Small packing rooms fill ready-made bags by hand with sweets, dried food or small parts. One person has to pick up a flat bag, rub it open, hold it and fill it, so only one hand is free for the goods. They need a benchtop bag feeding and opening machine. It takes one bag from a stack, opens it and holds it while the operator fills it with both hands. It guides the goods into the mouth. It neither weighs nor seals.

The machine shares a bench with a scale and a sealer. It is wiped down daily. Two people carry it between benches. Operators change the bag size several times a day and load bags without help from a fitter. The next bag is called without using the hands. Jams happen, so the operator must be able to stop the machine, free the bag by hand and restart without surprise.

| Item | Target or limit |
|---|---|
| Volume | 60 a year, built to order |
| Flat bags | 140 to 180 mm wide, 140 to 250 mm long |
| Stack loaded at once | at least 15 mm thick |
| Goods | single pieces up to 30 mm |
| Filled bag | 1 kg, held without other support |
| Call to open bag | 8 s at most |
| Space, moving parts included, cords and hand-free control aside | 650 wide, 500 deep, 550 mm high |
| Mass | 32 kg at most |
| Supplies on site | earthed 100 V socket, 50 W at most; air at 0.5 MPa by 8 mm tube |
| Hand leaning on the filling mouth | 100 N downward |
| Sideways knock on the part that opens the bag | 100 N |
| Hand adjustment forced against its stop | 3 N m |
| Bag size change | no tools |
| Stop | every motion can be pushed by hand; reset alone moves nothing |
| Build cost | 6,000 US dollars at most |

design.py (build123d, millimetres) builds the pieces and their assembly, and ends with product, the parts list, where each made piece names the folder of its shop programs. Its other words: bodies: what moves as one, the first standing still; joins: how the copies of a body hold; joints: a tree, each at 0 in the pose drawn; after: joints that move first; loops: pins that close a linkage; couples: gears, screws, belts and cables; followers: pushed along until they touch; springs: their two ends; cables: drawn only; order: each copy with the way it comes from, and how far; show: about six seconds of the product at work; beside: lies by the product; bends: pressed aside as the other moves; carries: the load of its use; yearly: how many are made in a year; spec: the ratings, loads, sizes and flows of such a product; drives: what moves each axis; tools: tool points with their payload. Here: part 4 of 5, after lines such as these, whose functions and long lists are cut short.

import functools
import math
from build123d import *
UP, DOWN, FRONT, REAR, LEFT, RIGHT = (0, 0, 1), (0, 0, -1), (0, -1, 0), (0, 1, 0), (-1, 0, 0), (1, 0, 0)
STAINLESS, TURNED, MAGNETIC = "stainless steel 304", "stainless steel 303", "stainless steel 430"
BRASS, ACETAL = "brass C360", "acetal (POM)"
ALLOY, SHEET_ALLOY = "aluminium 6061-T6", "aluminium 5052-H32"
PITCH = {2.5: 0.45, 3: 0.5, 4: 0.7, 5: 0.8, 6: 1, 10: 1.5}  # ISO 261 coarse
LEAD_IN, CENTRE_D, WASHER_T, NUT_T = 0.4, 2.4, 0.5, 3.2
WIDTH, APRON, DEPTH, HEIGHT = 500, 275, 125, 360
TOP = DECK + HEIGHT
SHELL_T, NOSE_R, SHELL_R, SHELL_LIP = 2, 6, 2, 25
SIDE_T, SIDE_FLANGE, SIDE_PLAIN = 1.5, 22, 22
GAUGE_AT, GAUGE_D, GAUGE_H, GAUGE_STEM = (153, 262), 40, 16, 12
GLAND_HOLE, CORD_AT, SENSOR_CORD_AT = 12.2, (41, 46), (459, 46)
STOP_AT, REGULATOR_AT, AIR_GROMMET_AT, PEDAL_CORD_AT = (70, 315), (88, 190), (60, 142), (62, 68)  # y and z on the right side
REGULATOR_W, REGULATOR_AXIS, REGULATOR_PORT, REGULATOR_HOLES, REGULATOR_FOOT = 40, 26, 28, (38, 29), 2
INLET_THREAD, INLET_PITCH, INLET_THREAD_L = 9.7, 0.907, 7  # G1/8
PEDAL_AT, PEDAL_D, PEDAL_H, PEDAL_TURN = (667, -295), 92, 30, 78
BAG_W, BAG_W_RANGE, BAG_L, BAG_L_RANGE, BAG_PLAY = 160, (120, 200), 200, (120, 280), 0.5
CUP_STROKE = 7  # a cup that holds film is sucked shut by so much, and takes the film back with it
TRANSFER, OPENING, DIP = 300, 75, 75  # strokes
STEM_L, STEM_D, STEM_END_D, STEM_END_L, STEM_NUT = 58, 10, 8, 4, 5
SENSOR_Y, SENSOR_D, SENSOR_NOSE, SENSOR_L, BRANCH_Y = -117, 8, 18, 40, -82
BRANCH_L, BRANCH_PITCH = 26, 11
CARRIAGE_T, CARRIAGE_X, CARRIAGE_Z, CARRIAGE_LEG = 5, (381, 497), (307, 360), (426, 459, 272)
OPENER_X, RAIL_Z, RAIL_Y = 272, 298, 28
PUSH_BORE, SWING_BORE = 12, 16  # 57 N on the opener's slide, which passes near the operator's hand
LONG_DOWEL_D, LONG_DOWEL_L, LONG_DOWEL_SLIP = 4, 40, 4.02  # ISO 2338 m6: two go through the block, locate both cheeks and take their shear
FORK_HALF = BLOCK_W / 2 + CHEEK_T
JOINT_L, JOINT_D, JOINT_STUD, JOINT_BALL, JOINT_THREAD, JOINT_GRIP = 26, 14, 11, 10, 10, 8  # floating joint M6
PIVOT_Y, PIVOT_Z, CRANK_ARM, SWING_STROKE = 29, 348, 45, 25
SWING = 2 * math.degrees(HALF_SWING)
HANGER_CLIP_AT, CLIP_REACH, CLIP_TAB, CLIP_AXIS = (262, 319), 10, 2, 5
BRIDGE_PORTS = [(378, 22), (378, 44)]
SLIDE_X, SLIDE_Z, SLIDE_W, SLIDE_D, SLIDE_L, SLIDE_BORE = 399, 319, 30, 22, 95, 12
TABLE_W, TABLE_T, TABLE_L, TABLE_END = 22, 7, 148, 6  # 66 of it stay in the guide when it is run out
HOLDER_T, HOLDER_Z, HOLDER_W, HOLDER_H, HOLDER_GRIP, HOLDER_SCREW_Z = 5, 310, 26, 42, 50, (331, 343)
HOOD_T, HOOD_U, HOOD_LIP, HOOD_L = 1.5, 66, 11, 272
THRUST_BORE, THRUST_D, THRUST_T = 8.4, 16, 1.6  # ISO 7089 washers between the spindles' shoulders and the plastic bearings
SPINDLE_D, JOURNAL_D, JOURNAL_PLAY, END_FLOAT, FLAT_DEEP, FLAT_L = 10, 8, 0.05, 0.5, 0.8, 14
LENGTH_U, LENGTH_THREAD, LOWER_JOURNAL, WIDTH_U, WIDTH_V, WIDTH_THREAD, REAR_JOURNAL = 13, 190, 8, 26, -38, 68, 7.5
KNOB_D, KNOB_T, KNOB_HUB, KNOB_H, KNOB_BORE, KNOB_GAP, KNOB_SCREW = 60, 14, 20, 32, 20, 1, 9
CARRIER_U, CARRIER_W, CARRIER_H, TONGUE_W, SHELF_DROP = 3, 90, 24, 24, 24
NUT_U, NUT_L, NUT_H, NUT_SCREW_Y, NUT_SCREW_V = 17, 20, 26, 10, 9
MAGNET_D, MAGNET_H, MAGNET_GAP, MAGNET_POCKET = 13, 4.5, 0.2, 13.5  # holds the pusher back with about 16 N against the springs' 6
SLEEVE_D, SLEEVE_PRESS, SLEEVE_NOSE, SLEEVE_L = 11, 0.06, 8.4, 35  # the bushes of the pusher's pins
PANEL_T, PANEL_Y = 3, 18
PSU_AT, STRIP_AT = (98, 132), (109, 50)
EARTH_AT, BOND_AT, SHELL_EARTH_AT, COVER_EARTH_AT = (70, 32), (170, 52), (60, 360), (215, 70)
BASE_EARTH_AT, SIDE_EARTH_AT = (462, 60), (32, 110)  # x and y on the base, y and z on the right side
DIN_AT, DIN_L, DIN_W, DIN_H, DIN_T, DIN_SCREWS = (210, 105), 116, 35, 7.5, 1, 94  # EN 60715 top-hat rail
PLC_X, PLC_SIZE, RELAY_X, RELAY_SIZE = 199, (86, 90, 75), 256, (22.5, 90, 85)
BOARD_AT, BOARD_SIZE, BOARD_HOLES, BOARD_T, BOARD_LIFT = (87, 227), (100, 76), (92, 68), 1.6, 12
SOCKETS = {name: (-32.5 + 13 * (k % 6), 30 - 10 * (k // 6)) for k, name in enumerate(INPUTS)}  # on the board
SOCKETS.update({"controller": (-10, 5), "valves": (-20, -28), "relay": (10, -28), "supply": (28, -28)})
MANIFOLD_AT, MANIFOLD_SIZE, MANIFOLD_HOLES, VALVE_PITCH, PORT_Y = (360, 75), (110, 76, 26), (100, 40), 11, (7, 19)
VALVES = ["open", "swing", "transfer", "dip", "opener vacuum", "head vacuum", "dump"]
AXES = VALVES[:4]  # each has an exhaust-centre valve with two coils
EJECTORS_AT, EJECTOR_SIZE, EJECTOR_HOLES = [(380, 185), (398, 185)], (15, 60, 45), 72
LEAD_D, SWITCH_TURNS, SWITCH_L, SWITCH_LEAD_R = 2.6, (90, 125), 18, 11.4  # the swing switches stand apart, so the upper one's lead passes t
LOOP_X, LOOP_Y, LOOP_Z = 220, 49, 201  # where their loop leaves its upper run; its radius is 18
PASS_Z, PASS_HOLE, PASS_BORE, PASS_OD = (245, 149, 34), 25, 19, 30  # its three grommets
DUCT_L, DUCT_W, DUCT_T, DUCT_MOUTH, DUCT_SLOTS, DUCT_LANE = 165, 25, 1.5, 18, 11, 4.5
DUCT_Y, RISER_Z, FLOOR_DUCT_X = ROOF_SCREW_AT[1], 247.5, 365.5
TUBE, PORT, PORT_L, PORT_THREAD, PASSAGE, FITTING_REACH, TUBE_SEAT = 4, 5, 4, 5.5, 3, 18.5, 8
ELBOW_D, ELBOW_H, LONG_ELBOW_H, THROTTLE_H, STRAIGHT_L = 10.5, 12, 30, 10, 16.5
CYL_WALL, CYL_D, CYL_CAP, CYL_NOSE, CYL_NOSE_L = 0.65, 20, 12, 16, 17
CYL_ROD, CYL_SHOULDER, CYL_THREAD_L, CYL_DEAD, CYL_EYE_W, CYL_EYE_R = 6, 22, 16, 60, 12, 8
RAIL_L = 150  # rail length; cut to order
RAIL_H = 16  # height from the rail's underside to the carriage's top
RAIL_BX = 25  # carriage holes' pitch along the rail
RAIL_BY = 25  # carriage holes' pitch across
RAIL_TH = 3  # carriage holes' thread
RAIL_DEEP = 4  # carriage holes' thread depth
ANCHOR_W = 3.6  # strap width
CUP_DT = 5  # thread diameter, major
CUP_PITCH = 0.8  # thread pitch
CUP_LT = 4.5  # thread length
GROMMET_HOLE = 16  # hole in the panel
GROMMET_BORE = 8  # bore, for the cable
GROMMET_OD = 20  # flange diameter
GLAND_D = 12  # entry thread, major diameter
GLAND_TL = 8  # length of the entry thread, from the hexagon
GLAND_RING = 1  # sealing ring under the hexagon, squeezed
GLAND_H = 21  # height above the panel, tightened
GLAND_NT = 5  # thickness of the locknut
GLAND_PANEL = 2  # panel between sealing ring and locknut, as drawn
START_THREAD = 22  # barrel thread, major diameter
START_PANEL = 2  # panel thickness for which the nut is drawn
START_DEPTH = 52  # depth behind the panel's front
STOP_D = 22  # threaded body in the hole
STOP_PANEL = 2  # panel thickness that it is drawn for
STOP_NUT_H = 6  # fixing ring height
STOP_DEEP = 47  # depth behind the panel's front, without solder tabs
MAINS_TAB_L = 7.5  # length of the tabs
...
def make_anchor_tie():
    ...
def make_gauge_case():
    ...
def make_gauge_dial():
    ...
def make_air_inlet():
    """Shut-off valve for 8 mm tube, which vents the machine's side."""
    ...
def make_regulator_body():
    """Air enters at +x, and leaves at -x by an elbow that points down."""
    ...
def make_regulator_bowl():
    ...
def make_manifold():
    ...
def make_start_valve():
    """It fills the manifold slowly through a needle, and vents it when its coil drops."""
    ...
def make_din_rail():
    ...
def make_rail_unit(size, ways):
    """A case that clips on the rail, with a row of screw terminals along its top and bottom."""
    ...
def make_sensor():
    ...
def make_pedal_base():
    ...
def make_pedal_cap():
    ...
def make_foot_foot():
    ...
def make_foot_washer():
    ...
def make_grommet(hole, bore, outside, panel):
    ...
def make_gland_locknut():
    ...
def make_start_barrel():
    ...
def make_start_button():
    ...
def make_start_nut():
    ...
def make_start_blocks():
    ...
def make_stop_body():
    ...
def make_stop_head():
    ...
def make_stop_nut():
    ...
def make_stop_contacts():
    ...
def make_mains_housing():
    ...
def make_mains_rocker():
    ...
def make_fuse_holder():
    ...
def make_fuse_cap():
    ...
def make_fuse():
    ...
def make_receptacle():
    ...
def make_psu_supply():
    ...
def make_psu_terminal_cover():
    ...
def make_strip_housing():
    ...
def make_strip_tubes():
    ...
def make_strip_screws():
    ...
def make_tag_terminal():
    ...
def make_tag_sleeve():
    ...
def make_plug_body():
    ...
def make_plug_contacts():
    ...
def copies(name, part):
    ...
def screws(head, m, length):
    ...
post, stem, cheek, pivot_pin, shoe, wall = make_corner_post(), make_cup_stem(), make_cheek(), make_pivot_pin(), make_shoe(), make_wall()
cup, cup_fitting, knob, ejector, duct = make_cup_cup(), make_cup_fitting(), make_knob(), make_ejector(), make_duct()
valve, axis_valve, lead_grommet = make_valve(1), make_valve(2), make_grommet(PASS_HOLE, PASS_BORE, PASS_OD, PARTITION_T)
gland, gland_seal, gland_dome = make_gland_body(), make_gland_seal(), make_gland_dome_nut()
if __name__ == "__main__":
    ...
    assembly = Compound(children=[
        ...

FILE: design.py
        AT_BARREL_TIE * make_barrel_tie(),  # Barrel tie
        AT_ANCHOR * make_anchor_tie(),  # Anchor tie
        AT_HANGER_CLIP * make_hose_clip(),  # Blue hose clip
        AT_GAUGE * make_gauge_case(),  # Gauge
        AT_GAUGE * make_gauge_dial(),  # Gauge dial
        AT_INLET * make_air_inlet(),  # Air inlet
        AT_REGULATOR * make_regulator_body(),  # Regulator
        AT_REGULATOR * make_regulator_bowl(),  # Filter bowl
        AT_MANIFOLD * make_manifold(),  # Manifold
        *[AT_VALVES[name] * axis_valve for name in AXES],  # Axis valve
        *[AT_VALVES[name] * valve for name in VALVES[4:6]],  # Valve
        AT_VALVES["dump"] * make_start_valve(),  # Soft-start valve
        *[at * ejector for at in AT_EJECTORS],  # Ejector

        AT_DIN * make_din_rail(),  # Mounting rail
        AT_PLC * make_rail_unit(PLC_SIZE, 12),  # Controller
        AT_RELAY * make_rail_unit(RELAY_SIZE, 3),  # Safety relay
        AT_PSU * make_psu_supply(),  # Power supply
        AT_PSU * make_psu_terminal_cover(),  # Terminal cover
        AT_STRIP * make_strip_housing(),  # Terminal strip
        AT_STRIP * make_strip_tubes(),  # Strip tubes
        AT_STRIP * make_strip_screws(),  # Strip screws
        *copies("Earth tag", make_tag_terminal()),  # Earth tag
        *copies("Earth tag sleeve", make_tag_sleeve()),  # Earth tag sleeve
        AT_MAINS * make_mains_housing(),  # Mains switch
        AT_MAINS * make_mains_rocker(),  # Mains rocker
        AT_FUSE * make_fuse_holder(),  # Fuse holder
        AT_FUSE * make_fuse_cap(),  # Fuse cap
        AT_FUSE * make_fuse(),  # Fuse
        AT_FUSE * Location((0, 0, -SIDE_T), (180, 0, 0)) * make_nut(FUSE_THREAD, 14, 4),  # Fuse holder nut
        *copies("Tab receptacle", make_receptacle()),  # Tab receptacle
        AT_STOP * make_stop_body(),  # Stop button
        AT_STOP * make_stop_head(),  # Stop head
        AT_STOP * Pos(0, 0, STOP_PANEL - SIDE_T) * make_stop_nut(),  # Stop ring
        AT_STOP * make_stop_contacts(),  # Stop contacts
        AT_BUTTON * make_start_barrel(),  # Reset bezel
        AT_BUTTON * make_start_button(),  # Reset button
        AT_BUTTON * make_start_nut(),  # Reset ring
        AT_BUTTON * make_start_blocks(),  # Reset contacts
        AT_SENSOR * make_sensor(),  # Bag sensor
        AT_PEDAL * make_pedal_base(),  # Pedal
        AT_PEDAL * make_pedal_cap(),  # Pedal cap
        AT_PLUG * make_plug_body(),  # Plug
        AT_PLUG * make_plug_contacts(),  # Plug pins
        AT_GROMMET * make_grommet(GROMMET_HOLE, GROMMET_BORE, GROMMET_OD, SHELL_T),  # Grommet
        AT_AIR_GROMMET * make_grommet(GROMMET_HOLE, GROMMET_BORE, GROMMET_OD, SIDE_T),  # Air grommet
        *[at * lead_grommet for at in AT_PASSES],  # Partition grommet
        *[at * duct for at in AT_DUCTS],  # Wiring duct
        *[at * gland for at in AT_GLANDS],  # Gland
        *[at * gland_seal for at in AT_GLANDS],  # Gland seal
        *[at * gland_dome for at in AT_GLANDS],  # Gland dome
        *copies("Gland locknut", make_gland_locknut()),  # Gland locknut
        *copies("Foot", make_foot_foot()),  # Foot
        *copies("Foot washer", make_foot_washer()),  # Foot washer

        *screws("Button", 3, 5),  # Button screw M3x5
        *screws("Button", 3, 8),  # Button screw M3x8
        *screws("Button", 3, 10),  # Button screw M3x10
        *screws("Button", 4, 6),  # Button screw M4x6
        *screws("Button", 4, 8),  # Button screw M4x8
        *screws("Button", 4, 10),  # Button screw M4x10
        *screws("Button", 4, 12),  # Button screw M4x12
        *screws("Button", 4, 16),  # Button screw M4x16
        *screws("Button", 5, 12),  # Button screw M5x12
        *screws("Button", 5, 16),  # Button screw M5x16
        *screws("Cap", 2.5, 10),  # Cap screw M2.5x10
        *screws("Cap", 3, 12),  # Cap screw M3x12
        *screws("Cap", 3, 20),  # Cap screw M3x20
        *screws("Cap", 3, 25),  # Cap screw M3x25
        *screws("Cap", 4, 8),  # Cap screw M4x8
        *screws("Cap", 4, 10),  # Cap screw M4x10
        *screws("Cap", 4, 35),  # Cap screw M4x35
        *screws("Cap", 5, 20),  # Cap screw M5x20
        *screws("Cap", 5, 25),  # Cap screw M5x25
        *screws("Cap", 5, 40),  # Cap screw M5x40
        *screws("Set", 4, 6),  # Set screw M4x6
        *screws("Sunk", 3, 8),  # Sunk screw M3x8
        *screws("Sunk", 3, 12),  # Sunk screw M3x12
        *screws("Sunk", 4, 12),  # Sunk screw M4x12
        *screws("Sunk", 4, 16),  # Sunk screw M4x16
        *screws("Sunk", 5, 35),  # Sunk screw M5x35
        *copies("Nut M4", make_nut(4, 7, NUT_T)),  # Nut M4
        *copies("Nut M5", make_nut(5, 8, 4.7)),  # Nut M5
        *copies("Washer M3", make_washer(3.2, 7)),  # Washer M3
        *copies("Toothed washer", make_washer(4.3, 8, 10)),  # Toothed washer
        *copies("Thrust washer", make_washer(THRUST_BORE, THRUST_D, t=THRUST_T)),  # Thrust washer
        *copies("Dowel", make_dowel()),  # Dowel
        *copies("Long dowel", make_dowel(LONG_DOWEL_D, LONG_DOWEL_L)),  # Long dowel
        *copies("Rod nut", make_nut(CYL_ROD, 10, 3)),  # Rod nut
        *copies("Sensor nut", make_nut(SENSOR_D, 13, 4)),  # Sensor nut
        *copies("Stem nut", make_nut(STEM_D, 16, STEM_NUT)),  # Stem nut
        *copies("Gauge nut", make_nut(GAUGE_STEM, 18, 6)),  # Gauge nut
        *copies("Nut M16", make_nut(CYL_NOSE, 24, 8)),  # Nut M16
        *copies("Clinch nut M4", make_clinch_nut()),  # Clinch nut M4
        *copies("Standoff M4x16", make_standoff(4, 16)),  # Standoff M4x16
        *copies("Standoff M3x12", make_standoff(3, 12)),  # Standoff M3x12
        *copies("Stud M4x20", make_stud()),  # Stud M4x20
        *copies("E-clip", make_e_clip()),  # E-clip
    ])


# ---------------------------------------------------------------- tubes and cables

def run(d, *corners, body="frame"):
    """Stations along straight runs, whose corners are rounded to four diameters."""
    points = [Vector(p) for p in corners]
    ways = [(b - a).normalized() for a, b in zip(points, points[1:])]
    stations = [(points[0], ways[0])]
    for corner, before, after in zip(points[1:], ways, ways[1:]):
        reach = 4 * d * math.tan(math.radians(before.get_angle(after)) / 2)
        stations += [(corner - before * reach, before), (corner + after * reach, after)]
    stations.append((points[-1], ways[-1]))
    kept = [now for now, then in zip(stations, stations[1:]) if (then[0] - now[0]).dot(now[1]) > 1] + stations[-1:]
    return [station(p, way, body) for p, way in kept]


def station(point, way, body="frame"):
    return [body, [round(c, 2) for c in Vector(point)], [round(c, 4) for c in Vector(way).normalized()]]


def cable(d, finish, *parts):
    return {"d": d, "finish": finish, "through": [station for part in parts for station in part]}


def piped(*corners, d=TUBE, body="frame"):
    return cable(d, HOSE, run(d, *corners, body=body))


def wired(d, finish, *corners):
    return cable(d, finish, run(d, *corners))


def outlet(place, high, out=FITTING_REACH):
    """The seat in an elbow's or throttle's socket, and a point out beyond its mouth."""
    return xyz(place, FITTING_REACH - TUBE_SEAT, 0, high), xyz(place, FITTING_REACH + out, 0, high)


def valve_port(x, row, top):
    """From the seat in the manifold up to the height top."""
    seat = xyz(AT_MANIFOLD, x, MANIFOLD_SIZE[1] / 2 + 3 - TUBE_SEAT, row)
    return seat, (seat[0], seat[1], top)


def to_board(name, y):
    """From the depth y straight into the board's socket."""
    pad = xyz(AT_BOARD, *SOCKETS[name], BOARD_T)
    return (pad[0], y, pad[2]), pad


def lane(row, column):
    """A way through the ducts: its height on the way to the riser, x in the riser, y in all, and height under the roof."""
    return FEED_Z - row * ROW, WIDTH - SIDE_T - DUCT_W + TUBE + row * ROW, DUCT_Y + (column - 1.5) * DUCT_LANE, TOP - SHELL_T - DUCT_W + TUBE + row * ROW


def ducted(x, port, row, column, leaves):
    """From a port of the manifold up the riser and along the roof as far as x = leaves."""
    low, riser, y, high = lane(row, column)
    seat, top = valve_port(x, port, low)
    return seat, top, (top[0], y, low), (riser, y, low), (riser, y, high), (leaves, y, high)


def upper_way(name, top):
    """From the height top down to the partition's upper grommet, and through it."""
    y, z = UPPER_PASS[name]
    return (DROP_X + z, DUCT_Y + y, top), (DROP_X + z, DUCT_Y + y, PASS_Z[0] + z), (INNER_X, DUCT_Y + y, PASS_Z[0] + z)


def lower_way(name, low):
    """From the height low up to the partition's middle grommet, through it and on to the board."""
    y, z = LOWER_PASS[name]
    return (RISE_X + z, DUCT_Y + y, low), (RISE_X + z, DUCT_Y + y, PASS_Z[1] + z), (INNER_X - 15, DUCT_Y + y, PASS_Z[1] + z), *to_board(name, 85)


def psu_screw(k, z):
    """From the supply's terminal (live, neutral, earth, minus, plus) down to the height z."""
    screw = xyz(AT_PSU, PSU_L / 2 - PSU_STEP / 2 + 0.35 * PSU_PITCH, 3 - PSU_W / 2 + (k + 0.5) * PSU_PITCH, PSU_H - 11.8)
    return screw, (screw[0], screw[1], z)


def strip_pole(k, side, z):
    """From the strip's pole (live, neutral, earth), on its lower or upper side, to the height z."""
    clamp = xyz(AT_STRIP, (k - 1) * STRIP_PITCH, side * STRIP_SY, 1.2 + STRIP_TUBE / 2)
    return clamp, (clamp[0], clamp[1], z)


def crimp(point, k, out):
    """The wire's seat in a tag of an earth point, and a point so far out from the stud."""
    return [xyz(point.tags.places[k], x, 0, TAG_BARREL / 2) for x in (TAG_F + 2, out)]


def mains_tab(kit, k, y):
    """From a tab of the switch or the fuse holder forward to the depth y."""
    tab = xyz(BOOTS[kit].places[k], 0, 0, MAINS_TAB_L)
    return tab, (tab[0], y, tab[2])


HOSE, CORD, BROWN, NEUTRAL, EARTH, RED, GREY = "#b4c0ea plastic", "black rubber", "brown plastic", "blue plastic", "#7fb02a plastic", "red plastic", "light grey plastic"
CORD_D, PEDAL_CORD_D, SENSOR_CORD_D, WIRE_D, LOOM_D, FLAT_D = 6.2, 6, 4.5, 2, 5, 1.2
SLOT_LANE, CORD_END, FEED_Z, ROW, DROP_X, INNER_X, RISE_X = 367, (72, 40, 40), 145, 5, 172, 126, 302
# where each lead lies in its grommet, y and z from the middle
UPPER_PASS = {"head left": (-6, 2), "opener back": (-4, -4), "opener forward": (-1, -1), "head right": (-2, 5), "funnel down": (2, 4), "funnel up": (6, 2), "reset": (1, -6), "earth": (5, -3)}
LOWER_PASS = {"pedal": (-4, -3), "bag": (3, -4), "valves": (-3.5, 4), "opener vacuum": (1, 1), "head vacuum": (2, 5.5), "arm up": (6.5, -0.5), "arm down": (5.5, 3.5)}
NEAR, FAR = PORT_Y
VACUUM_PORTS = [xyz(place, 0, EJECTOR_SIZE[1] / 2 + 3 - TUBE_SEAT, 22) for place in AT_EJECTORS]
JET_PORTS = [xyz(place, 0, TUBE_SEAT - 3 - EJECTOR_SIZE[1] / 2, 22) for place in AT_EJECTORS]
RELAY_TOP, RELAY_FOOT, PLC_TOP = [xyz(place, 0, side * size[1] / 2, size[2] - 28) for place, side, size in
                                  ((AT_RELAY, 1, RELAY_SIZE), (AT_RELAY, -1, RELAY_SIZE), (AT_PLC, 1, PLC_SIZE))]
ANCHOR = AT_ANCHOR.position


def from_valve(x, row, mouth):
    """A tube's first stations, in the manifold."""
    seat, top = valve_port(x, row, mouth)
    return [station(seat, UP), station(top, UP)]


def into(place, high, body):
    """A tube's last stations, in an elbow or throttle."""
    seat, mouth = outlet(place, high, 1)
    return [station(p, Vector(seat) - Vector(mouth), body) for p in (mouth, seat)]


def back(stations):
    return [[body, point, [-c for c in way]] for body, point, way in reversed(stations)]


def down_into(place, corner):
    """From a corner under the roof forward, and down into a throttle."""
    seat = outlet(place, THROTTLE_H)[0]
    return (seat[0], seat[1], corner), seat


def swing_lead(name, switch, side):
    """Tied to the barrel and to the panel; between the ties, about 210 of lead lie in a loop that rolls with the opener."""
    start = Vector(xyz(switch, -SWITCH_LEAD_R, 0, -SWITCH_L / 2))
    across = Vector(0, ANCHOR.Y - LOOP_Y, ANCHOR.Z - LOOP_Z)
    shift = Vector(RIGHT).cross(across.normalized()) * side * LEAD_D / 2
    upper, anchor = Vector(LOOP_X, LOOP_Y, LOOP_Z) + shift, ANCHOR + shift
    tip, entry = upper + across / 2 + Vector(LEFT) * across.length / 2, lower_way(name, 0)[1]
    loop = [(start, DOWN), ((start.X, start.Y, AT_BARREL_TIE.position.Z), DOWN), ((OPENER_X - FORK_HALF, upper.Y, upper.Z), LEFT), (upper, LEFT), (tip, across), (upper + across, RIGHT)]
    turn = ANCHOR.X + 6 * LEAD_D - side * LEAD_D / 2
    return cable(LEAD_D, CORD, [station(point, way, "swing barrel") for point, way in loop],
                 run(LEAD_D, anchor - (ANCHOR_W / 2, 0, 0), (turn, anchor.Y, anchor.Z), (turn, *entry[1:]), *lower_way(name, 0)[2:]))


PUSH_PORT_X = [place.position.X for place in PUSH_THROTTLES.places]
OUTLET = xyz(AT_REGULATOR, -REGULATOR_PORT, TUBE_SEAT - 20, REGULATOR_AXIS)
AIR = [
    piped(OUTLET, (OUTLET[0], *AIR_GROMMET_AT), (486, *AIR_GROMMET_AT), (455, PANEL_Y + MANIFOLD_SIZE[2] / 2, AIR_GROMMET_AT[1]),
          *reversed(valve_port(SUPPLY_PORT_X, MANIFOLD_SIZE[2] / 2, AIR_GROMMET_AT[1])), d=6),
    piped(*ducted(GAUGE_PORT_X, NEAR, 1, 3, GAUGE_AT[0]), xyz(AT_GAUGE, 0, 0, -lane(1, 3)[2]), xyz(AT_GAUGE, 0, 0, TUBE_SEAT - 18)),
    # opening cylinder
    piped(*ducted(VALVE_X["open"], NEAR, 0, 2, PUSH_PORT_X[0]), *down_into(PUSH_THROTTLES.places[0], 338)),
    piped(*ducted(VALVE_X["open"], FAR, 2, 2, PUSH_PORT_X[1]), *down_into(PUSH_THROTTLES.places[1], 345)),
    # swing cylinder: both tubes hang free, in loops that roll with the carriage
    cable(TUBE, HOSE, from_valve(VALVE_X["swing"], NEAR, 140), [station((341, 58, 168), (0.2, 1, 0.1)), station((372, 100, 228), (0, 0, 1), "swing barrel")], into(SWING_THROTTLES.places[0], THROTTLE_H, "swing barrel")),
    cable(TUBE, HOSE, from_valve(VALVE_X["swing"], FAR, 132), [station((340, 66, 158), (0.2, 1, 0.1)), station((352, 94, 190), (0, 0, 1), "swing barrel")], into(SWING_THROTTLES.places[1], THROTTLE_H, "swing barrel")),
    # transfer cylinder, through the slot
    piped(*ducted(VALVE_X["transfer"], NEAR, 0, 1, 84), (84, 40, SLOT_LANE), (84, -18, SLOT_LANE + 1), outlet(RODLESS_PORTS[0], THROTTLE_H)[0]),
    piped(*ducted(VALVE_X["transfer"], FAR, 2, 1, 440), (440, 50, 364), (440, 24, SLOT_LANE), (439, -18, SLOT_LANE + 1), outlet(RODLESS_PORTS[1], THROTTLE_H)[0]),
    # funnel cylinder, through the bridge
    *[piped(*ducted(VALVE_X["dip"], port, row, 0, x), (x, 86, z), (*at, z), xyz(place, 0, 0, STRAIGHT_L - TUBE_SEAT))
      for port, row, x, z, at, place in zip(PORT_Y, (0, 1), (438, 425), (319, 313), BRIDGE_PORTS, BRIDGE_FITTINGS.places)],
    cable(TUBE, HOSE, back(into(BRIDGE_THROTTLES.places[0], THROTTLE_H, "frame")), into(SLIDE_PORTS[0], ELBOW_H, "frame")),
    piped(*outlet(BRIDGE_THROTTLES.places[1], THROTTLE_H, 36), *reversed(outlet(SLIDE_PORTS[1], ELBOW_H))),
    # ejectors and cups
    *[cable(TUBE, HOSE, from_valve(VALVE_X[name], FAR, 116.5), [station(Vector(port) - (0, 0, z), UP) for z in (TUBE_SEAT + 0.5, 0)])
      for name, port in zip(("opener vacuum", "head vacuum"), JET_PORTS)],
    piped(VACUUM_PORTS[0], (380, 40, 240), (405, 50, 296), (416, lane(0, 3)[2], 300), (416, *lane(0, 3)[2:]), (180, *lane(0, 3)[2:]), *reversed(outlet(PORT_ELBOW, ELBOW_H))),
    cable(TUBE, HOSE, back(into(WINDOW_ELBOW, LONG_ELBOW_H, "frame")), [station((249, -86, 390), (0.2, -0.8, -0.6), "opener arm"), station((255, -96, 359), (0, 0.35, -1), "opener arm")],
          [station(xyz(AT_HANGER_CLIP, CLIP_REACH, y, CLIP_AXIS), DOWN, "opener arm") for y in (-5, 5)], [station((236, -84, 276), (-0.3, -0.5, -1), "opener arm")], into(OPENER_ELBOW, ELBOW_H, "opener arm")),
    cable(TUBE, HOSE, run(TUBE, VACUUM_PORTS[1], (398, 40, 251), (358, 21, 251), (358, 21, 217), (318, 21, 217), xyz(AT_GROMMET, 0, 0, 2)),
          [station((358, -28, 195), (1, 0.1, -0.25)), station((448, -18, 186), (0.8, -0.4, 0.4), "head"), station((445, -66, 230), (-0.35, -0.65, 1), "head")], into(FEED_ELBOW, ELBOW_H, "head")),
    # the head's two tubes lie low, and pass under the raised funnel and opener
    *[cable(TUBE, HOSE, [station(xyz(AT_BRANCH, x, 0, z), way_of(AT_BRANCH), "head") for z in (BRANCH_L - TUBE_SEAT, BRANCH_L + 1)],
            [station(point, way, "head")], into(place, LONG_ELBOW_H, "head"))
      for x, point, way, place in zip(pair(0, BRANCH_PITCH)[::-1], ((500, -106, 302), (486, -104, 296)), ((-0.1, -1, 0.15), (0, -1, 0)), HEAD_ELBOWS)],
]

MAINS_WIRES = [
    cable(CORD_D, CORD, [station(xyz(AT_PLUG, 0, -PLUG_OFF, PLUG_BODY + PLUG_RELIEF + 40), LEFT), station((20, 142, 4), (-1, -0.3, 0)), station((-22, 98, 10), (-0.5, -1, 0.2)),
                         station((-42, 36, 28), (0, -1, 0.3)), station((-14, -32, 42), (1, -0.9, 0.1)), station((20, -45, 46), RIGHT)],
          run(CORD_D, xyz(AT_GLANDS[0], 0, 0, GLAND_H + 1), xyz(AT_GLANDS[0], 0, 0, -40), CORD_END)),
    *[wired(WIRE_D, colour, CORD_END, (80 + 3 * k, 42 + 2 * k, 24), (STRIP_AT[0] + (1 - k) * STRIP_PITCH, 42 + 2 * k, 24), *reversed(strip_pole(k, -1, 24)))
      for k, colour in enumerate((BROWN, NEUTRAL, EARTH))],
    wired(WIRE_D, BROWN, *strip_pole(0, 1, 68), (117, 58, 68), *reversed(mains_tab(1, 0, 58))),
    wired(WIRE_D, BROWN, *mains_tab(1, 1, 70), *reversed(mains_tab(0, 0, 70))),
    wired(WIRE_D, NEUTRAL, *strip_pole(1, 1, 71), (109, 64, 71), *reversed(mains_tab(0, 1, 64))),
    *[wired(WIRE_D, colour, *psu_screw(k, 74), (psu_screw(k, 0)[0][0], 76 + 4 * k, 74), *reversed(mains_tab(0, 2 + k, 76 + 4 * k))) for k, colour in enumerate((BROWN, NEUTRAL))],
    wired(WIRE_D, EARTH, *strip_pole(2, 1, 66), *reversed(psu_screw(2, 76))),
    wired(WIRE_D, EARTH, crimp(MAINS_EARTH, 0, 0)[0], *reversed(strip_pole(2, -1, EARTH_AT[1]))),
    # earth bonds to shell, base, rear cover and right side; the cover's has slack to take it off
    wired(WIRE_D, EARTH, *crimp(BOND, 0, 30), (140, 116, BOND_AT[1]), (INNER_X, 116, 160), *reversed(upper_way("earth", 335)), (110, 118, 335), *reversed(crimp(SHELL_EARTH, 0, 45))),
    wired(WIRE_D, EARTH, *crimp(BOND, 1, 28), (BOND_AT[0], DUCT_Y + 4, 28), (445, DUCT_Y + 4, 28), (BASE_EARTH_AT[0], DUCT_Y + 4, 20), crimp(BASE_EARTH, 0, 0)[0]),
    wired(WIRE_D, EARTH, *crimp(BOND, 2, 60), (230, 90, 48), (165, 98, 52), *reversed(crimp(COVER_EARTH, 0, 50))),
    wired(WIRE_D, EARTH, *crimp(BASE_EARTH, 1, 28), *reversed(crimp(SIDE_EARTH, 0, 89))),
]

CONTROL_WIRES = [
    *[wired(WIRE_D, colour, *psu_screw(k, 74), (psu_screw(k, 0)[0][0], 58, 74), (psu_screw(k, 0)[0][0], 58, 110), (x, 58, 170),
            *[(x, y, xyz(AT_BOARD, *SOCKETS["supply"])[2]) for y in (58, AT_BOARD.position.Y + BOARD_T)])
      for k, colour, x in zip((3, 4), (NEUTRAL, RED), pair(xyz(AT_BOARD, *SOCKETS["supply"])[0], -5))],
    wired(FLAT_D, GREY, PLC_TOP, (PLC_X, PLC_TOP[1], 159), (INNER_X - 15, PLC_TOP[1], 159), *to_board("controller", PLC_TOP[1])),
    wired(LOOM_D, GREY, xyz(AT_MANIFOLD, GAUGE_PORT_X, 4, MANIFOLD_SIZE[2] + 12), (316, 97, 79), *lower_way("valves", 0)[1:]),
    *[wired(WIRE_D, colour, (x, *RELAY_TOP[1:]), (x, RELAY_TOP[1], 161), (x - 25, y, 161), (INNER_X - 15, y, 161), *[(p[0] + shift, *p[1:]) for p in to_board("relay", y)])
      for colour, x, y, shift in zip((RED, NEUTRAL, BROWN, GREY), range(RELAY_X - 8, RELAY_X + 8, 5), (72, 75, 78, 81), (3.75, 1.25, -1.25, -3.75))],
    wired(4, GREY, xyz(AT_STOP, 0, -14, -STOP_DEEP), (434, STOP_AT[0], 301), (434, lane(0, 3)[2], 301), (*lane(0, 3)[1:3], 301), (*lane(0, 3)[1:3], 155), (474, 116, 132), (474, lane(0, 3)[2], 34),
          (300, lane(0, 3)[2], 34), (285, DUCT_Y + 3, 36), (RELAY_X - 4, DUCT_Y + 3, 36), RELAY_FOOT),
    wired(LEAD_D, CORD, xyz(AT_BUTTON, -10, 14, -START_DEPTH), (194, DUCT_Y + 1, 240), upper_way("reset", 0)[2], (INNER_X, 86, 164), (RELAY_X - 30, 86, 164), (RELAY_X - 9, 66, 163), (RELAY_X - 9, 66, RELAY_TOP[2])),
    # magnetic switches
    wired(LEAD_D, CORD, xyz(HEAD_SWITCHES.places[0], 10), (136, -12, 355.5), (146, -8, SLOT_LANE), (146, 40, SLOT_LANE), *upper_way("head left", 335), *to_board("head left", 70)),
    wired(LEAD_D, CORD, xyz(HEAD_SWITCHES.places[1], 10), (436, -12, 355.5), (445, -8, SLOT_LANE), (445, lane(2, 0)[2], SLOT_LANE), (415, *lane(2, 0)[2:]), (215, *lane(2, 0)[2:]),
          *upper_way("head right", lane(2, 0)[3]), *to_board("head right", 70)),
    *[wired(LEAD_D, CORD, xyz(place, 0, 0, 2), (x, -67, place.position.Z), (x + 10, -67, top), (450 + 3 * k, -45, TOP - 2.5), (450 + 3 * k, -10, TOP - 2.5), (450 + 3 * k, 10, SLOT_LANE),
            (450 + 3 * k, way[0], SLOT_LANE), (415, *way), (215, *way), *upper_way(name, way[1]), *to_board(name, 70))
      for k, (name, place, x, top, way) in enumerate(zip(("funnel down", "funnel up"), SLIDE_SWITCHES.places, (428, 440), (368, 371), (lane(2, 1)[2:], lane(2, 3)[2:])))],
    *[wired(LEAD_D, CORD, xyz(place, -PUSH_BORE / 2 - CYL_WALL - 7), (place.position.X, y, RAIL_Z), *upper_way(name, RAIL_Z)[skip:], *to_board(name, 70))
      for name, place, y, skip in zip(("opener back", "opener forward"), PUSH_SWITCHES.places, (85, 98), (0, 1))],
    *[swing_lead(name, place, side) for name, place, side in zip(("arm up", "arm down"), SWING_SWITCHES.places, (-1, 1))],
    # vacuum switches, bag sensor and pedal
    *[wired(LEAD_D, CORD, xyz(place, 0, 0, EJECTOR_SIZE[2] + 8), (place.position.X, 83, EJECTORS_AT[0][1]), (place.position.X, 83, 90), (place.position.X, y, 60), (place.position.X, y, z), *lower_way(name, z))
      for name, place, y, z in zip(("opener vacuum", "head vacuum"), AT_EJECTORS, (DUCT_Y + 1, DUCT_Y + 2), (36, 32))],

    cable(SENSOR_CORD_D, CORD, [station(xyz(AT_SENSOR, 0, 0, SENSOR_L), U, "head"), station((506, -104, 262), (0.6, 0.5, -0.8), "head"), station((582, -14, 148), (0.15, 0.4, -1), "head"),
                               station((520, -48, 105), (-1, -0.6, -0.35)), station((464, -64, 83), (-0.7, 0.3, -1)), station((458, -40, 54), (0, 1, -0.9))],
          run(SENSOR_CORD_D, xyz(AT_GLANDS[1], 0, 0, GLAND_H + 1), (SENSOR_CORD_AT[0], 16, SENSOR_CORD_AT[1]), (425, 50, 55), (425, DUCT_Y + 2, 55), (395, DUCT_Y + 2, 23), *lower_way("bag", 23))),
    cable(PEDAL_CORD_D, CORD, [station(xyz(AT_PEDAL, PEDAL_D / 2 + 6, 0, 5), (0.2, 1, 0)),
                               *[station((x, y, PEDAL_CORD_D / 2), way) for x, y, way in ((676, -176, (-0.6, 1, 0)), (600, -143, (-1, 0.35, 0)), (557, -84, (0, 1, 0)), (588, -2, (0.45, 1, 0)))],
                               station((582, 50, 40), (-0.7, 0.6, 0.7))],
          run(PEDAL_CORD_D, xyz(AT_GLANDS[2], 0, 0, GLAND_H + 1), (467, *PEDAL_CORD_AT), (472, DUCT_Y - 4, 26), *lower_way("pedal", 26))),
]


# ---------------------------------------------------------------- pieces

def made(name, material, finish, **more):
    return {name: {"folder": name.lower().replace(" ", "_").replace("-", "_"), "material": material, "finish": finish, **more}}


def unit(title, parts):
    """The parts of a bought unit: name, material, finish, grams and threads."""
    return {name: {"bought": title, "material": material, "finish": finish, "grams": grams, **({"threads": threads} if threads else {})}
            for name, material, finish, grams, *threads in parts}


def thread(male, d, pitch, place, top, bottom):
    return {"male": male, "d": d, "pitch": pitch, "from": xyz(place, 0, 0, top), "to": xyz(place, 0, 0, bottom)}


def sockets(frame, places, m, depth, start=0):
    return [thread(False, m, PITCH[m], frame.inverse() * p, -start, -start - depth) for p in places]


def cylinder(title, name, bore, stroke, grams, *nose):
    ports = [thread(False, PORT, PITCH[PORT], p * spot((0, 0, 0), REAR), 0, -5) for p in cylinder_ports(stroke)]
    return unit(f"round air cylinder {bore} x {stroke}, ISO 6432, double acting, with {title}", [
        (f"{name} cylinder", "aluminium", "aluminium", grams, *nose, *ports),
        (f"{name} rod", "stainless steel", "polished stainless steel", grams // 3, thread(True, CYL_ROD, 1, HERE, CYL_SHOULDER, CYL_SHOULDER + CYL_THREAD_L)),
        (f"{name} switch", "pa6", "black plastic", 3)])


HERE = Location()
MIRROR, SATIN, MATT, WHITE, BLACK, BLUE = "polished stainless steel", "stainless steel", "aluminium", "white plastic", "black plastic", "#2c3f9e plastic"
PORT_STUD = thread(True, PORT, PITCH[PORT], HERE, 0, -PORT_L)
STANDARD = {"Button": "ISO7380", "Cap": "ISO4762", "Sunk": "ISO10642", "Set": "ISO4026"}
LEAD = PITCH[SPINDLE_D]

PIECES = {}
for title in ("Base plate", "Shell", "Left side", "Right side", "Rear cover", "Carriage plate", "Hanger", "Funnel", "Funnel holder",
              "Magazine shoe", "Magazine leg", "Magazine wall", "Hood", "Shelf", "Front guide", "Rear guide"):
    PIECES |= made(title, STAINLESS, MIRROR)
for title in ("Cylinder bracket", "Cheek", "Guide rod", "Pusher spring"):
    PIECES |= made(title, STAINLESS, SATIN)
for title in ("Cup stem", "Pivot pin", "Tail pin", "Pusher pin"):
    PIECES |= made(title, TURNED, SATIN)
for title in ("Corner post", "Backing plate", "Pick bar", "Opener block", "Crank", "Boom", "Opener bar", "Bridge seat", "Bridge", "Pillar", "Bottom beam"):
    PIECES |= made(title, ALLOY, MATT)
for title in ("Mounting panel", "Partition", "Supply plate", "Bed"):
    PIECES |= made(title, SHEET_ALLOY, MATT)
for title in ("Eye spacer", "Top beam", "Pusher bush"):
    PIECES |= made(title, ACETAL, WHITE)
for entry in (
    made("Interface board", "FR4", "green plastic"),
    made("Rod eye", BRASS, "brass"),
    made("Pusher", MAGNETIC, SATIN),
    made("Length spindle", TURNED, SATIN, threads=[thread(True, SPINDLE_D, LEAD, HERE, LENGTH_SHOULDERS[0], LENGTH_THREAD)]),
    made("Width spindle", TURNED, SATIN, threads=[thread(True, SPINDLE_D, LEAD, HERE, WIDTH_SHOULDERS[1], WIDTH_SHOULDERS[1] - WIDTH_THREAD),
                                                  {**thread(True, SPINDLE_D, LEAD, HERE, WIDTH_SHOULDERS[0], WIDTH_SHOULDERS[0] + WIDTH_THREAD), "left": True}]),
    made("Shelf carrier", ACETAL, WHITE, threads=[thread(False, SPINDLE_D, LEAD, HERE, 0, CARRIER_H)]),
    made("Guide nut", ACETAL, WHITE, threads=[thread(False, SPINDLE_D, LEAD, spot((0, 0, 0), REAR), 0, NUT_L)]),
    made("Left-hand nut", ACETAL, WHITE, threads=[{**thread(False, SPINDLE_D, LEAD, spot((0, 0, 0), REAR), 0, NUT_L), "left": True}]),

    unit("rodless air cylinder 20 x 300 with slide bearing guide, air cushions and two magnetic switches 24 V", [
        ("Transfer cylinder", "aluminium", MATT, 1150, *sockets(AT_RODLESS, RODLESS_PORTS, PORT, 6)),
        ("Transfer band", "stainless steel", "dark grey steel", 15),
        ("Transfer saddle", "aluminium", MATT, 170, *sockets(AT_SADDLE, CARRIAGE_SCREWS.places, 5, 8.5, CARRIAGE_T)),
        ("Transfer switch", "pa6", BLACK, 0.8)]),
    cylinder("two magnetic switches 24 V", "Opening", PUSH_BORE, OPENING, 80, thread(True, CYL_NOSE, 1.5, HERE, 0, CYL_NOSE_L)),
    cylinder("two magnetic switches 24 V", "Swing", SWING_BORE, SWING_STROKE, 66),
    unit("floating joint M6 for cylinder rods, 0.5 mm offset, 5 degrees", [
        ("Floating joint", "steel", "nickel", 14, thread(False, CYL_ROD, 1, HERE, JOINT_L, JOINT_L - JOINT_THREAD)),
        ("Floating joint stud", "steel", "nickel", 7, thread(True, CYL_ROD, 1, HERE, 0, -JOINT_STUD))]),
    unit(f"air slide table cylinder {SLIDE_BORE} x {DIP} with long ball guide, dowel holes and two magnetic switches 24 V", [
        ("Funnel cylinder", "aluminium", MATT, 170, *sockets(AT_SLIDE, SLIDE_PORTS, PORT, 5)),
        ("Funnel table", "aluminium", MATT, 105, *sockets(AT_SLIDE, HOLDER_SCREWS.places, 4, TABLE_T, HOLDER_T)),
        ("Funnel switch", "pa6", BLACK, 0.8)]),
    unit(f"profile rail and carriage miniature 15, long, {RAIL_L} long, 6.37 kN", [
        ("Rail", "bearing steel", "ground steel", 159),
        ("Rail carriage", "bearing steel", "ground steel", 92, *sockets(HERE, [Pos(x, y, RAIL_H) for x, y in grid((0, 0), (RAIL_BX, RAIL_BY))], RAIL_TH, RAIL_DEEP))]),
    unit("flanged plastic plain bush 6 x 8 x 8", [("Pivot bush", "pom", "cream plastic", 0.4)]),
    unit("flanged plastic plain bush 8 x 10 x 4", [("Spindle bush", "pom", "cream plastic", 0.4)]),
    unit(f"neodymium pot magnet {MAGNET_D} x {MAGNET_H}, countersunk for M3, 29 N", [("Hold-back magnet", "steel", "nickel", 4)]),
    unit("round hand knob 60 with brass hub for an 8 mm shaft and an M4 set screw", [
        ("Knob", "pa6", BLACK, 48, thread(False, 4, PITCH[4], spot((0, 0, KNOB_SCREW), RIGHT), JOURNAL_D / 2, KNOB_HUB / 2))]),

    unit(f"bellows suction cup 20 mm, 1.5 folds, {CUP_STROKE} mm stroke, silicone, M5 male", [
        ("Cup", "silicone rubber", "#6f9be0 rubber", 1.2),
        ("Cup fitting", "brass", "nickel", 2.2, thread(True, CUP_DT, CUP_PITCH, HERE, 0, CUP_LT))]),
    unit("push-in swivel elbow M5 for 4 mm tube", [("Elbow stud", "brass", "nickel", 2, PORT_STUD), ("Elbow", "pbt", BLACK, 2.5)]),
    unit("long push-in swivel elbow M5 for 4 mm tube", [("Long elbow stud", "brass", "nickel", 8, PORT_STUD), ("Long elbow", "pbt", BLACK, 2.5)]),
    unit("long push-in rotary elbow M5 for 4 mm tube", [("Window elbow", "pbt", BLUE, 10, PORT_STUD)]),
    unit("push-in rotary elbow M5 for 4 mm tube", [("Slide elbow", "pbt", BLUE, 5, PORT_STUD)]),
    unit("push-in Y branch M5 for two 4 mm tubes", [("Branch", "pbt", BLUE, 6, PORT_STUD)]),
    # the second needle meters the inflow, so a cylinder that a stop has emptied doesn't lurch
    unit("dual throttle, meter-out and meter-in, elbow M5 for 4 mm tube", [("Throttle", "pbt", GREY, 10, PORT_STUD)]),
    unit("dual throttle, meter-out and meter-in, with push-lock knob, elbow M5 for 4 mm tube", [("Blue throttle", "pbt", BLUE, 12, PORT_STUD)]),
    unit("straight push-in fitting M5 for 4 mm tube", [("Straight fitting", "pbt", BLUE, 4, PORT_STUD)]),
    unit(f"self-adhesive slotted wiring duct {DUCT_W} x {DUCT_W}, {DUCT_L} long", [("Wiring duct", "pvc", GREY, 22)]),
    unit("nylon cable tie, 2.5 wide and 100 long", [("Barrel tie", "pa66", WHITE, 0.3)]),
    unit("nylon cable tie with an M4 screw eye, 3.6 wide and 150 long", [("Anchor tie", "pa66", WHITE, 0.8)]),
    unit("screw-down hose clip 7 mm, blue", [("Blue hose clip", "pa6", BLUE, 0.7)]),
    unit("panel pressure gauge 40 mm, 0 to 1 MPa, M12 x 1 stem with 4 mm push-in", [
        ("Gauge", "steel", "chrome", 55, thread(True, GAUGE_STEM, 1, HERE, 0, -18)), ("Gauge dial", "aluminium", "dark grey paint", 3)]),
    unit("venting shut-off valve G1/8 for 8 mm tube", [("Air inlet", "brass", "nickel", 30, thread(True, INLET_THREAD, INLET_PITCH, HERE, 0, -INLET_THREAD_L))]),
    unit("filter regulator G1/8, 0.05 to 0.85 MPa, with bracket, hand drain and 6 mm push-in elbow", [
        ("Regulator", "aluminium", GREY, 190, thread(False, INLET_THREAD, INLET_PITCH, AT_REGULATOR.inverse() * AT_INLET, 0, -INLET_THREAD_L - 2)), ("Filter bowl", "pc", "clear", 30)]),
    unit("valve manifold with four 5/3 exhaust-centre valves, two 3/2 valves and a soft-start dump valve, coils 24 V 1 W, silencer and fourteen-pole plug", [
        ("Manifold", "aluminium", MATT, 330), ("Axis valve", "pbt", GREY, 58), ("Valve", "pbt", GREY, 40), ("Soft-start valve", "pbt", GREY, 50)]),
    unit("vacuum ejector, nozzle 0.7, -85 kPa, with filter, silencer and vacuum switch 24 V", [("Ejector", "pbt", GREY, 70)]),

    unit(f"top-hat rail 35 x 7.5, EN 60715, {DIN_L} long", [("Mounting rail", "zinc steel", "zinc steel", 40)]),
    unit("programmable controller 24 V 5 W, 16 inputs, 16 transistor outputs, with rail clip", [("Controller", "pc", "dark grey plastic", 230)]),
    unit("safety relay 24 V 2 W, two channels, 6 A, manual reset, signal contact, with rail clip", [("Safety relay", "pa6", "yellow plastic", 150)]),
    unit("enclosed power supply 24 V 50 W, 2.2 A, 99 x 82 x 30", [
        ("Power supply", "aluminium", MATT, 230, *[thread(False, PSU_THREAD, PITCH[PSU_THREAD], Pos(x, y, 0), 0, PSU_SCREW_IN) for x, y in PSU_HOLES]),
        ("Terminal cover", "pc", "clear", 1.5)]),
    unit("terminal strip, 3 poles, 2.5 mm2, 450 V, 24 A", [
        ("Terminal strip", "pa6", WHITE, 2.6), ("Strip tubes", "brass", "brass", 2.9), ("Strip screws", "zinc steel", "zinc steel", 1.1)]),
    unit("crimp ring terminal M4, red, 0.5-1.5 mm2", [("Earth tag", "copper, tinned", "tin", 0.56), ("Earth tag sleeve", "pvc", "red plastic", 0.08)]),
    unit("toothed lock washer DIN 6798 A for M4", [("Toothed washer", "stainless steel", SATIN, 0.14)]),
    unit("snap-in rocker switch 21 x 24, 2-pole, 250 V, 6 A", [
        ("Mains switch", "pa66", BLACK, 9), ("Mains rocker", "pa66", BLACK, 1.6)]),
    unit("shock-safe panel fuse holder 5 x 20, 250 V, M12 x 1, with screw cap and T2A fuse", [
        ("Fuse holder", "pbt", BLACK, 5, thread(True, FUSE_THREAD, 1, HERE, 0, -FUSE_DEPTH), thread(False, FUSE_CAP, 1, HERE, FUSE_RIM, FUSE_RIM - 9)),
        ("Fuse cap", "pbt", BLACK, 1.5, thread(True, FUSE_CAP, 1, HERE, FUSE_RIM, FUSE_RIM - 7)), ("Fuse", "glass", "clear", 1),
        ("Fuse holder nut", "pa66", BLACK, 0.5, thread(False, FUSE_THREAD, 1, HERE, 0, 4))]),
    unit("fully insulated push-on receptacle for a 4.8 mm tab, spring clip, 0.5-1.5 mm2", [("Tab receptacle", "pa66", "red plastic", 0.6)]),
    unit("emergency stop button 22 mm, 30 mm head, twist release, 2 NC", [
        ("Stop button", "pa6", BLACK, 14, thread(True, STOP_D, 1.5, HERE, -13, -0.5)), ("Stop head", "pa6", "red plastic", 9),
        ("Stop ring", "pa6", GREY, 4, thread(False, STOP_D, 1.5, HERE, -STOP_PANEL - STOP_NUT_H, -STOP_PANEL)), ("Stop contacts", "pa6", GREY, 28)]),
    unit("industrial push button 22 mm, momentary, flush, 1 NO, lit 24 V", [
        ("Reset bezel", "pa66", BLACK, 12, thread(True, START_THREAD, 1.5, HERE, -1, -14)), ("Reset button", "pc", "#f1eecb plastic", 2.5),
        ("Reset ring", "pa66", GREY, 3, thread(False, START_THREAD, 1.5, HERE, -START_PANEL, -START_PANEL - 5)), ("Reset contacts", "pa66", GREY, 30)]),
    unit("diffuse photoelectric sensor M8 x 1, 24 V, 50 mm range", [("Bag sensor", "brass", "nickel", 12, thread(True, SENSOR_D, 1, HERE, 0, SENSOR_L - 6))]),
    unit("round foot switch 92 mm, momentary, 1 NO, 24 V", [("Pedal", "steel", "black paint", 150), ("Pedal cap", "abs", BLACK, 45)]),
    unit("NEMA mains plug 5-15P, 1.8 m cord SVT 18/3, 10 A", [("Plug", "pvc", "black", 20), ("Plug pins", "brass", "brass", 7)]),
    unit("rubber grommet for a 16 mm hole, bore 8, 2 mm panel", [("Grommet", "rubber", "black rubber", 1.6)]),
    unit("rubber grommet for a 16 mm hole, bore 8, 1.5 mm panel", [("Air grommet", "rubber", "black rubber", 1.5)]),
    unit("rubber grommet for a 25 mm hole, bore 19, 1.5 mm panel", [("Partition grommet", "rubber", "black rubber", 2.4)]),
    unit("cable gland M12 x 1.5, cable 3.5 to 7 mm, nylon, IP68", [
        ("Gland", "pa6", BLACK, 2, thread(True, GLAND_D, 1.5, HERE, GLAND_RING, GLAND_RING - GLAND_TL)), ("Gland seal", "rubber", "black", 0.6),
        ("Gland dome", "pa6", BLACK, 1.3), ("Gland locknut", "pa6", BLACK, 1, thread(False, GLAND_D, 1.5, HERE, -GLAND_PANEL, -GLAND_PANEL - GLAND_NT))]),
    unit("rubber foot 20 x 10 with moulded-in washer, for M4, 9 kg", [("Foot", "rubber", "black rubber", 2.8), ("Foot washer", "zinc steel", "zinc steel", 0.6)]),
):
    PIECES |= entry
for title in ("Cup", "Grommet", "Air grommet", "Partition grommet", "Barrel tie"):
    PIECES[title]["flexible"] = True
PIECES |= {title: {"bought": f"{STANDARD[title.split()[0]]} {title.split()[2]}", "finish": SATIN} for title in KIT if " screw M" in title}
PIECES |= {title: {"bought": standard, "finish": SATIN} for title, standard in {
    "Nut M4": "ISO4032 M4", "Nut M5": "ISO4032 M5", "Washer M3": "ISO7089 M3", "Thrust washer": "ISO7089 M8", "Dowel": "ISO2338 3x10", "Long dowel": "ISO2338 4x40",
    "Rod nut": "ISO4035 M6",
    "Sensor nut": "ISO4035 M8x1", "Stem nut": "ISO4035 M10x1", "Gauge nut": "ISO4035 M12x1", "Nut M16": "ISO4035 M16x1.5",
    "Clinch nut M4": "CLINCH M4", "Standoff M4x16": "STANDOFF M4x16", "Standoff M3x12": "STANDOFF M3x12",
    "Stud M4x20": "STUD M4x20", "E-clip": "DIN6799 5"}.items()}


# ---------------------------------------------------------------- order of assembly

def named(*items):
    """Copies' names: a bare name is its first copy."""
    return [name for item in items for name in (item.names if isinstance(item, Copies) else [item if item[0] == "@" or item[-1].isdigit() else f"{item}-1"])]


def put(items, way=None, travel=40):
    return {"put": named(*items), **({"from": list(way), "travel": travel} if way else {})}


def steer(items, *moves):
    return {"put": named(*items), "path": [list(move) for move in moves]}


def drive(*kits, sign=1, travel=None):
    """Small pieces go in along their own axes."""
    steps = []
    for kit in kits:
        ways = {}
        for name, place in zip(kit.names, kit.places):
            ways.setdefault(way_of(place, sign), []).append(name)
        steps += [put(names, way, travel or getattr(kit, "length", 18) + 2) for way, names in ways.items()]
    return steps


def group(name, *steps):
    return {"group": name, "steps": list(steps)}


def gland_steps(k, way):
    return [put([f"{part}-{k}" for part in ("Gland", "Gland seal", "Gland dome")], way, 12), put([GLAND_NUTS.names[k - 1]], tuple(-Vector(way)), 10)]


def earth_steps(point):
    tags = [put(names, way_of(point.hole[0]), 20) for names in zip(point.tags.names, point.sleeves.names)]
    return [*drive(point.stud, sign=-1, travel=22), *drive(point.nuts[0]), *tags, *drive(point.washer, point.nuts[1])]


def stem_steps(k, elbow):
    """A stem goes through its bar, and takes a nut on each side, the cup and the elbow."""
    back, front = way_of(AT_STEMS[k - 1]), way_of(AT_STEMS[k - 1], -1)
    return [put([f"Cup stem-{k}"], front, STEM_L), *drive(STEM_NUTS[k - 1], travel=STEM_L), put([f"Cup-{k}", f"Cup fitting-{k}"], front, 8), put(elbow, back, 8)]


VALVE_NAMES = [*[f"Axis valve-{k + 1}" for k in range(len(AXES))], "Valve-1", "Valve-2", "Soft-start valve-1"]
PASS_NAMES = [f"Partition grommet-{k + 1}" for k in range(len(PASS_Z))]
ORDER = [
    group("base", put(["Base plate"]), *earth_steps(BASE_EARTH)), put(["@base"]), put([FEET, FOOT_WASHERS], DOWN, 10), *drive(FOOT_SCREWS, travel=18),
    put(["Corner post-1", "Corner post-2"], UP), *drive(POST_SCREWS),
    group("shell", put(["Shell"]), *drive(STUDS, sign=-1), *drive(ROOF_NUT, travel=5), *earth_steps(SHELL_EARTH)),
    put(["@shell"], UP, HEIGHT), *drive(SHELL_SCREWS),
    put(["Gauge", "Gauge dial"], FRONT, 22), *drive(GAUGE_NUT),
    put(["Reset bezel", "Reset button"], FRONT, 22), put(["Reset ring"], REAR, 20), put(["Reset contacts"], REAR, 10),
    put(["Grommet"], FRONT, 10), *gland_steps(1, FRONT), *gland_steps(2, FRONT),
    group("backing", put(["Backing plate"]), put(["Rail", "Rail carriage"], REAR),
          put(RAIL_SCREWS.names[2:], REAR, 20), {**put(RAIL_SCREWS.names[:2], REAR, 20), "aside": {"Rail carriage-1": [OPENING, 0, 0]}}, put(["Elbow stud-3", "Elbow-3"], REAR, 8)),
    steer(["@backing"], (0, 25, 0), (0, 0, -25), (0, DEPTH, 0)), *drive(STUD_NUTS), put(["Window elbow"], UP, 10),
    group("supply", put(["Power supply", "Terminal cover"]), put(["Supply plate"], FRONT), *drive(PSU_WASHERS, PSU_SCREWS)),
    group("partition", put(["Partition"]), put(PASS_NAMES, RIGHT, 10)),
    group("panel", put(["Mounting panel"]), *drive(STANDOFFS, BOARD_POSTS, sign=-1, travel=22), *drive(PANEL_NUTS, travel=5),
          *earth_steps(MAINS_EARTH), *earth_steps(BOND), put(["@supply"], REAR), *drive(SUPPLY_PLATE_SCREWS),
          put(["Terminal strip", "Strip tubes", "Strip screws"], REAR), *drive(STRIP_SCREWS, travel=20),
          put(["Interface board"], REAR), *drive(BOARD_SCREWS), put(["Mounting rail"], REAR), *drive(DIN_RAIL_SCREWS),
          put(["Safety relay"], RIGHT, 40), put(["Controller"], REAR, 20),
          put(["Manifold", *VALVE_NAMES], REAR), *drive(MANIFOLD_SCREWS), put(["Ejector-1", "Ejector-2"], REAR), *drive(EJECTOR_SCREWS),
          put(["Anchor tie"], REAR), *drive(ANCHOR_SCREW), put(["@partition"], REAR, DEPTH), *drive(PARTITION_SCREWS)),
    put(["@panel"], REAR, DEPTH), *drive(PANEL_SCREWS), steer(["Wiring duct-3"], (0, 0, 5), (0, 45, 0)),
    put(["Transfer cylinder", "Transfer band", "Transfer saddle", HEAD_SWITCHES], FRONT), *drive(RODLESS_SCREWS), *drive(RODLESS_THROTTLES, travel=8),

    group("opener carriage", put(["Opener block"]), *drive(CHEEK_PINS, travel=LONG_DOWEL_L), put(["Cheek-1"], LEFT), put(["Cheek-2"], RIGHT), *drive(CHEEK_SCREW_SET),
          put(["Floating joint", "Floating joint stud"], LEFT, 14)),
    steer(["@opener carriage"], (0, 5, 0), (0, 0, -10), (0, DEPTH, 0)), *drive(BLOCK_SCREWS),
    group("opening cylinder", put(["Cylinder bracket"]), put(["Opening cylinder", "Opening rod", PUSH_SWITCHES], LEFT, 45), *drive(NOSE_NUT, travel=40),
          *drive(PUSH_NUT, sign=-1), *drive(PUSH_THROTTLES, travel=8)),
    steer(["@opening cylinder"], (-12, 0, 0), (0, DEPTH, 0)),  # its rod is screwed into the floating joint by its flats

    *drive(BRACKET_SCREW_SET, travel=DEPTH),
    group("crank", put(["Crank"]), *drive(PIVOT_BUSHES, travel=10)),
    steer(["@crank"], (0, 0, -8.5), (0, 40, 0), (0, 0, -30), (0, 75, 0)), put(["Pivot pin-1"], RIGHT, 44), put([E_CLIPS[0]], FRONT, 9),
    group("swing cylinder", put(["Swing cylinder", "Swing rod", SWING_SWITCHES]), *drive(EYE_NUT, sign=-1), put(["Rod eye"], UP, 14), *drive(SWING_THROTTLES, travel=8),
          {**put(["Barrel tie"]), "in_place": "tied"}),
    steer(["@swing cylinder"], (0, 20, 0), (0, 0, -20), (0, 60, 0)), put([EYE_SPACERS], REAR, 30), put(["Pivot pin-2"], RIGHT, 44), put([E_CLIPS[1]], FRONT, 9),
    put(["Tail pin"], RIGHT, 36), put([E_CLIPS[2]], FRONT, 9),
    steer(["Wiring duct-1"], (0, 0, -28), (0, 45, 0)), *drive(DUCT_SCREW, DUCT_NUT),
    group("boom", put(["Boom"]), *drive(BOOM_PINS, travel=8)), put(["@boom"], UP), *drive(BOOM_SCREW_SET),
    group("hanger", put(["Opener bar"]), *stem_steps(3, ["Elbow stud-1", "Elbow-1"]), put(["Hanger"], REAR), *drive(OPENER_BAR_SCREWS),
          put(["Blue hose clip"], FRONT), *drive(HANGER_CLIP_SCREW)),
    put(["@hanger"], FRONT, 150), *drive(HANGER_SCREWS),

    group("head", put(["Pick bar"]), *stem_steps(1, ["Long elbow stud-1", "Long elbow-1"]), *stem_steps(2, ["Long elbow stud-2", "Long elbow-2"]),
          put(["Bag sensor"], U, SENSOR_L), *drive(SENSOR_NUTS, travel=SENSOR_L), put(["Branch"], U, 8), put(["Elbow stud-2", "Elbow-2"], BACK, 8),
          put(["Carriage plate"], REAR), *drive(PICK_BAR_SCREWS)),
    put(["@head"], FRONT, 150), *drive(CARRIAGE_SCREWS),

    put(["Bridge seat"], UP),
    group("bridge", put(["Bridge"]), *drive(BRIDGE_PINS, BRIDGE_THROTTLES, BRIDGE_FITTINGS, travel=8), put(["Pillar"], UP), *drive(PILLAR_SCREWS),
          put(["Funnel cylinder", "Funnel table", SLIDE_SWITCHES], FRONT), *drive(SLIDE_SCREWS), *drive(TABLE_PINS, travel=8),
          put(["Slide elbow"], LEFT, 8), put(["Elbow stud-4", "Elbow-4"], RIGHT, 8)),
    put(["@bridge"], UP, 150), *drive(SEAT_SCREWS, BRIDGE_SCREW),
    group("funnel", put(["Funnel"]), put(["Funnel holder"], DOWN, 60)),
    steer(["@funnel"], (0, -6, 0), (0, 0, 160)), *drive(HOLDER_SCREWS),

    group("left side", put(["Left side"]), *drive(SIDE_NUTS[0], travel=5), put(["Mains switch", "Mains rocker"], REAR, 24),
          put(["Fuse holder", "Fuse", "Fuse cap"], REAR, 34), put(["Fuse holder nut"], FRONT, 32), *drive(*BOOTS, travel=10)),
    put(["@left side"], LEFT, 70),
    group("right side", put(["Right side"]), *drive(SIDE_NUTS[1], travel=5), *drive(REGULATOR_STUDS, sign=-1, travel=22), *earth_steps(SIDE_EARTH),
          put(["Stop button", "Stop head"], RIGHT, 16), put(["Stop ring"], LEFT, 16), put(["Stop contacts"], LEFT, 10), put(["Wiring duct-2"], LEFT), put(["Air grommet"], RIGHT, 10),
          put(["Regulator", "Filter bowl"], RIGHT), *drive(REGULATOR_NUTS), put(["Air inlet"], REAR, 10), *gland_steps(3, RIGHT)),
    put(["@right side"], RIGHT, 60), *drive(SIDE_SCREWS, LIP_SCREWS),
    *[steer([name], (0, 0, 10), (inward, 0, 0), (0, DEPTH, 0)) for name, inward in zip(FLOOR_SCREWS.names, (15, 15, -15, -15))],

    group("shelf screw", put(["Length spindle"]), put(["Shelf carrier"], LOW, 110)),
    group("top beam", put(["Top beam"]), *drive(PUSHER_BUSHES, sign=-1, travel=SLEEVE_L + 2), put(["Hold-back magnet"], U, 10), *drive(MAGNET_SCREW)),
    group("width screw", put(["Width spindle"]), put(["Guide nut"], FRONT, 65), put(["Left-hand nut"], REAR, 50)),
    *[group(f"wall {k}", put([f"Magazine wall-{k}"]), *drive(WALL_BUSHES[k - 1], travel=6)) for k in (1, 2)],
    group("magazine", put(["Bottom beam"]), *drive(FOOT_BUSH, LENGTH_WASHERS[0], travel=6), put(["@shelf screw"], V, 12), *drive(LENGTH_WASHERS[1], travel=50),
          put([GUIDE_RODS], V, 100), put(["@top beam"], V, 50), put(["@wall 2"], REAR), *drive(WIDTH_WASHERS[1], travel=6), put(["@width screw"], FRONT, 12),
          *drive(WIDTH_WASHERS[0], sign=-1, travel=30), put(["@wall 1"], FRONT), *drive(WALL_SCREWS, HEEL_SCREW),
          put(["Magazine leg"], FRONT), *drive(*LEG_SCREWS, LEG_NUT), put(["Bed"], U, 45), *drive(BED_SCREWS),
          put(["Shelf"], U), *drive(SHELF_SCREWS), put(["Front guide", "Rear guide"], U), *drive(*GUIDE_SCREWS),
          steer(["Hood"], Vector(V) * 33, Vector(BACK) * 90), *drive(HOOD_SCREWS, HOOD_BACK_SCREWS),
          *drive(PUSHER_PINS, travel=65), put([SPRINGS], U, 50), steer(["Pusher"], Vector(LOW) * (HOOD_LIP - 2), Vector(U) * 40), *drive(PUSHER_SCREWS),
          put(["Knob-1"], V, 22), put(["Knob-2"], FRONT, 22), *drive(*KNOB_SCREWS, travel=12),
          put(["Magazine shoe-1", "Magazine shoe-2"], DOWN), *drive(SOLE_SCREWS)),
    steer(["@magazine"], (0, 0, 5), (0, -300, 0)), *drive(SHOE_SCREWS),
    group("cover", put(["Rear cover"]), *earth_steps(COVER_EARTH)),
    put(["@cover"], REAR), *drive(COVER_SCREWS), put(["Pedal", "Pedal cap"], UP), put(["Plug", "Plug pins"], UP),
]

FUNNEL_UP, ARM_UP = {"funnel": DIP}, {"funnel": DIP, "swing": SWING}
WIDTH_TRAVEL, LENGTH_TRAVEL = (BAG_W_RANGE[1] - BAG_W) / 2, BAG_L_RANGE[1] - BAG_L
PER_DEGREE, VACUUM = LEAD / 360, 0.85

product = {
    "name": "Benchtop bag feeding and opening machine",
    "yearly": 60,
    "pieces": PIECES,
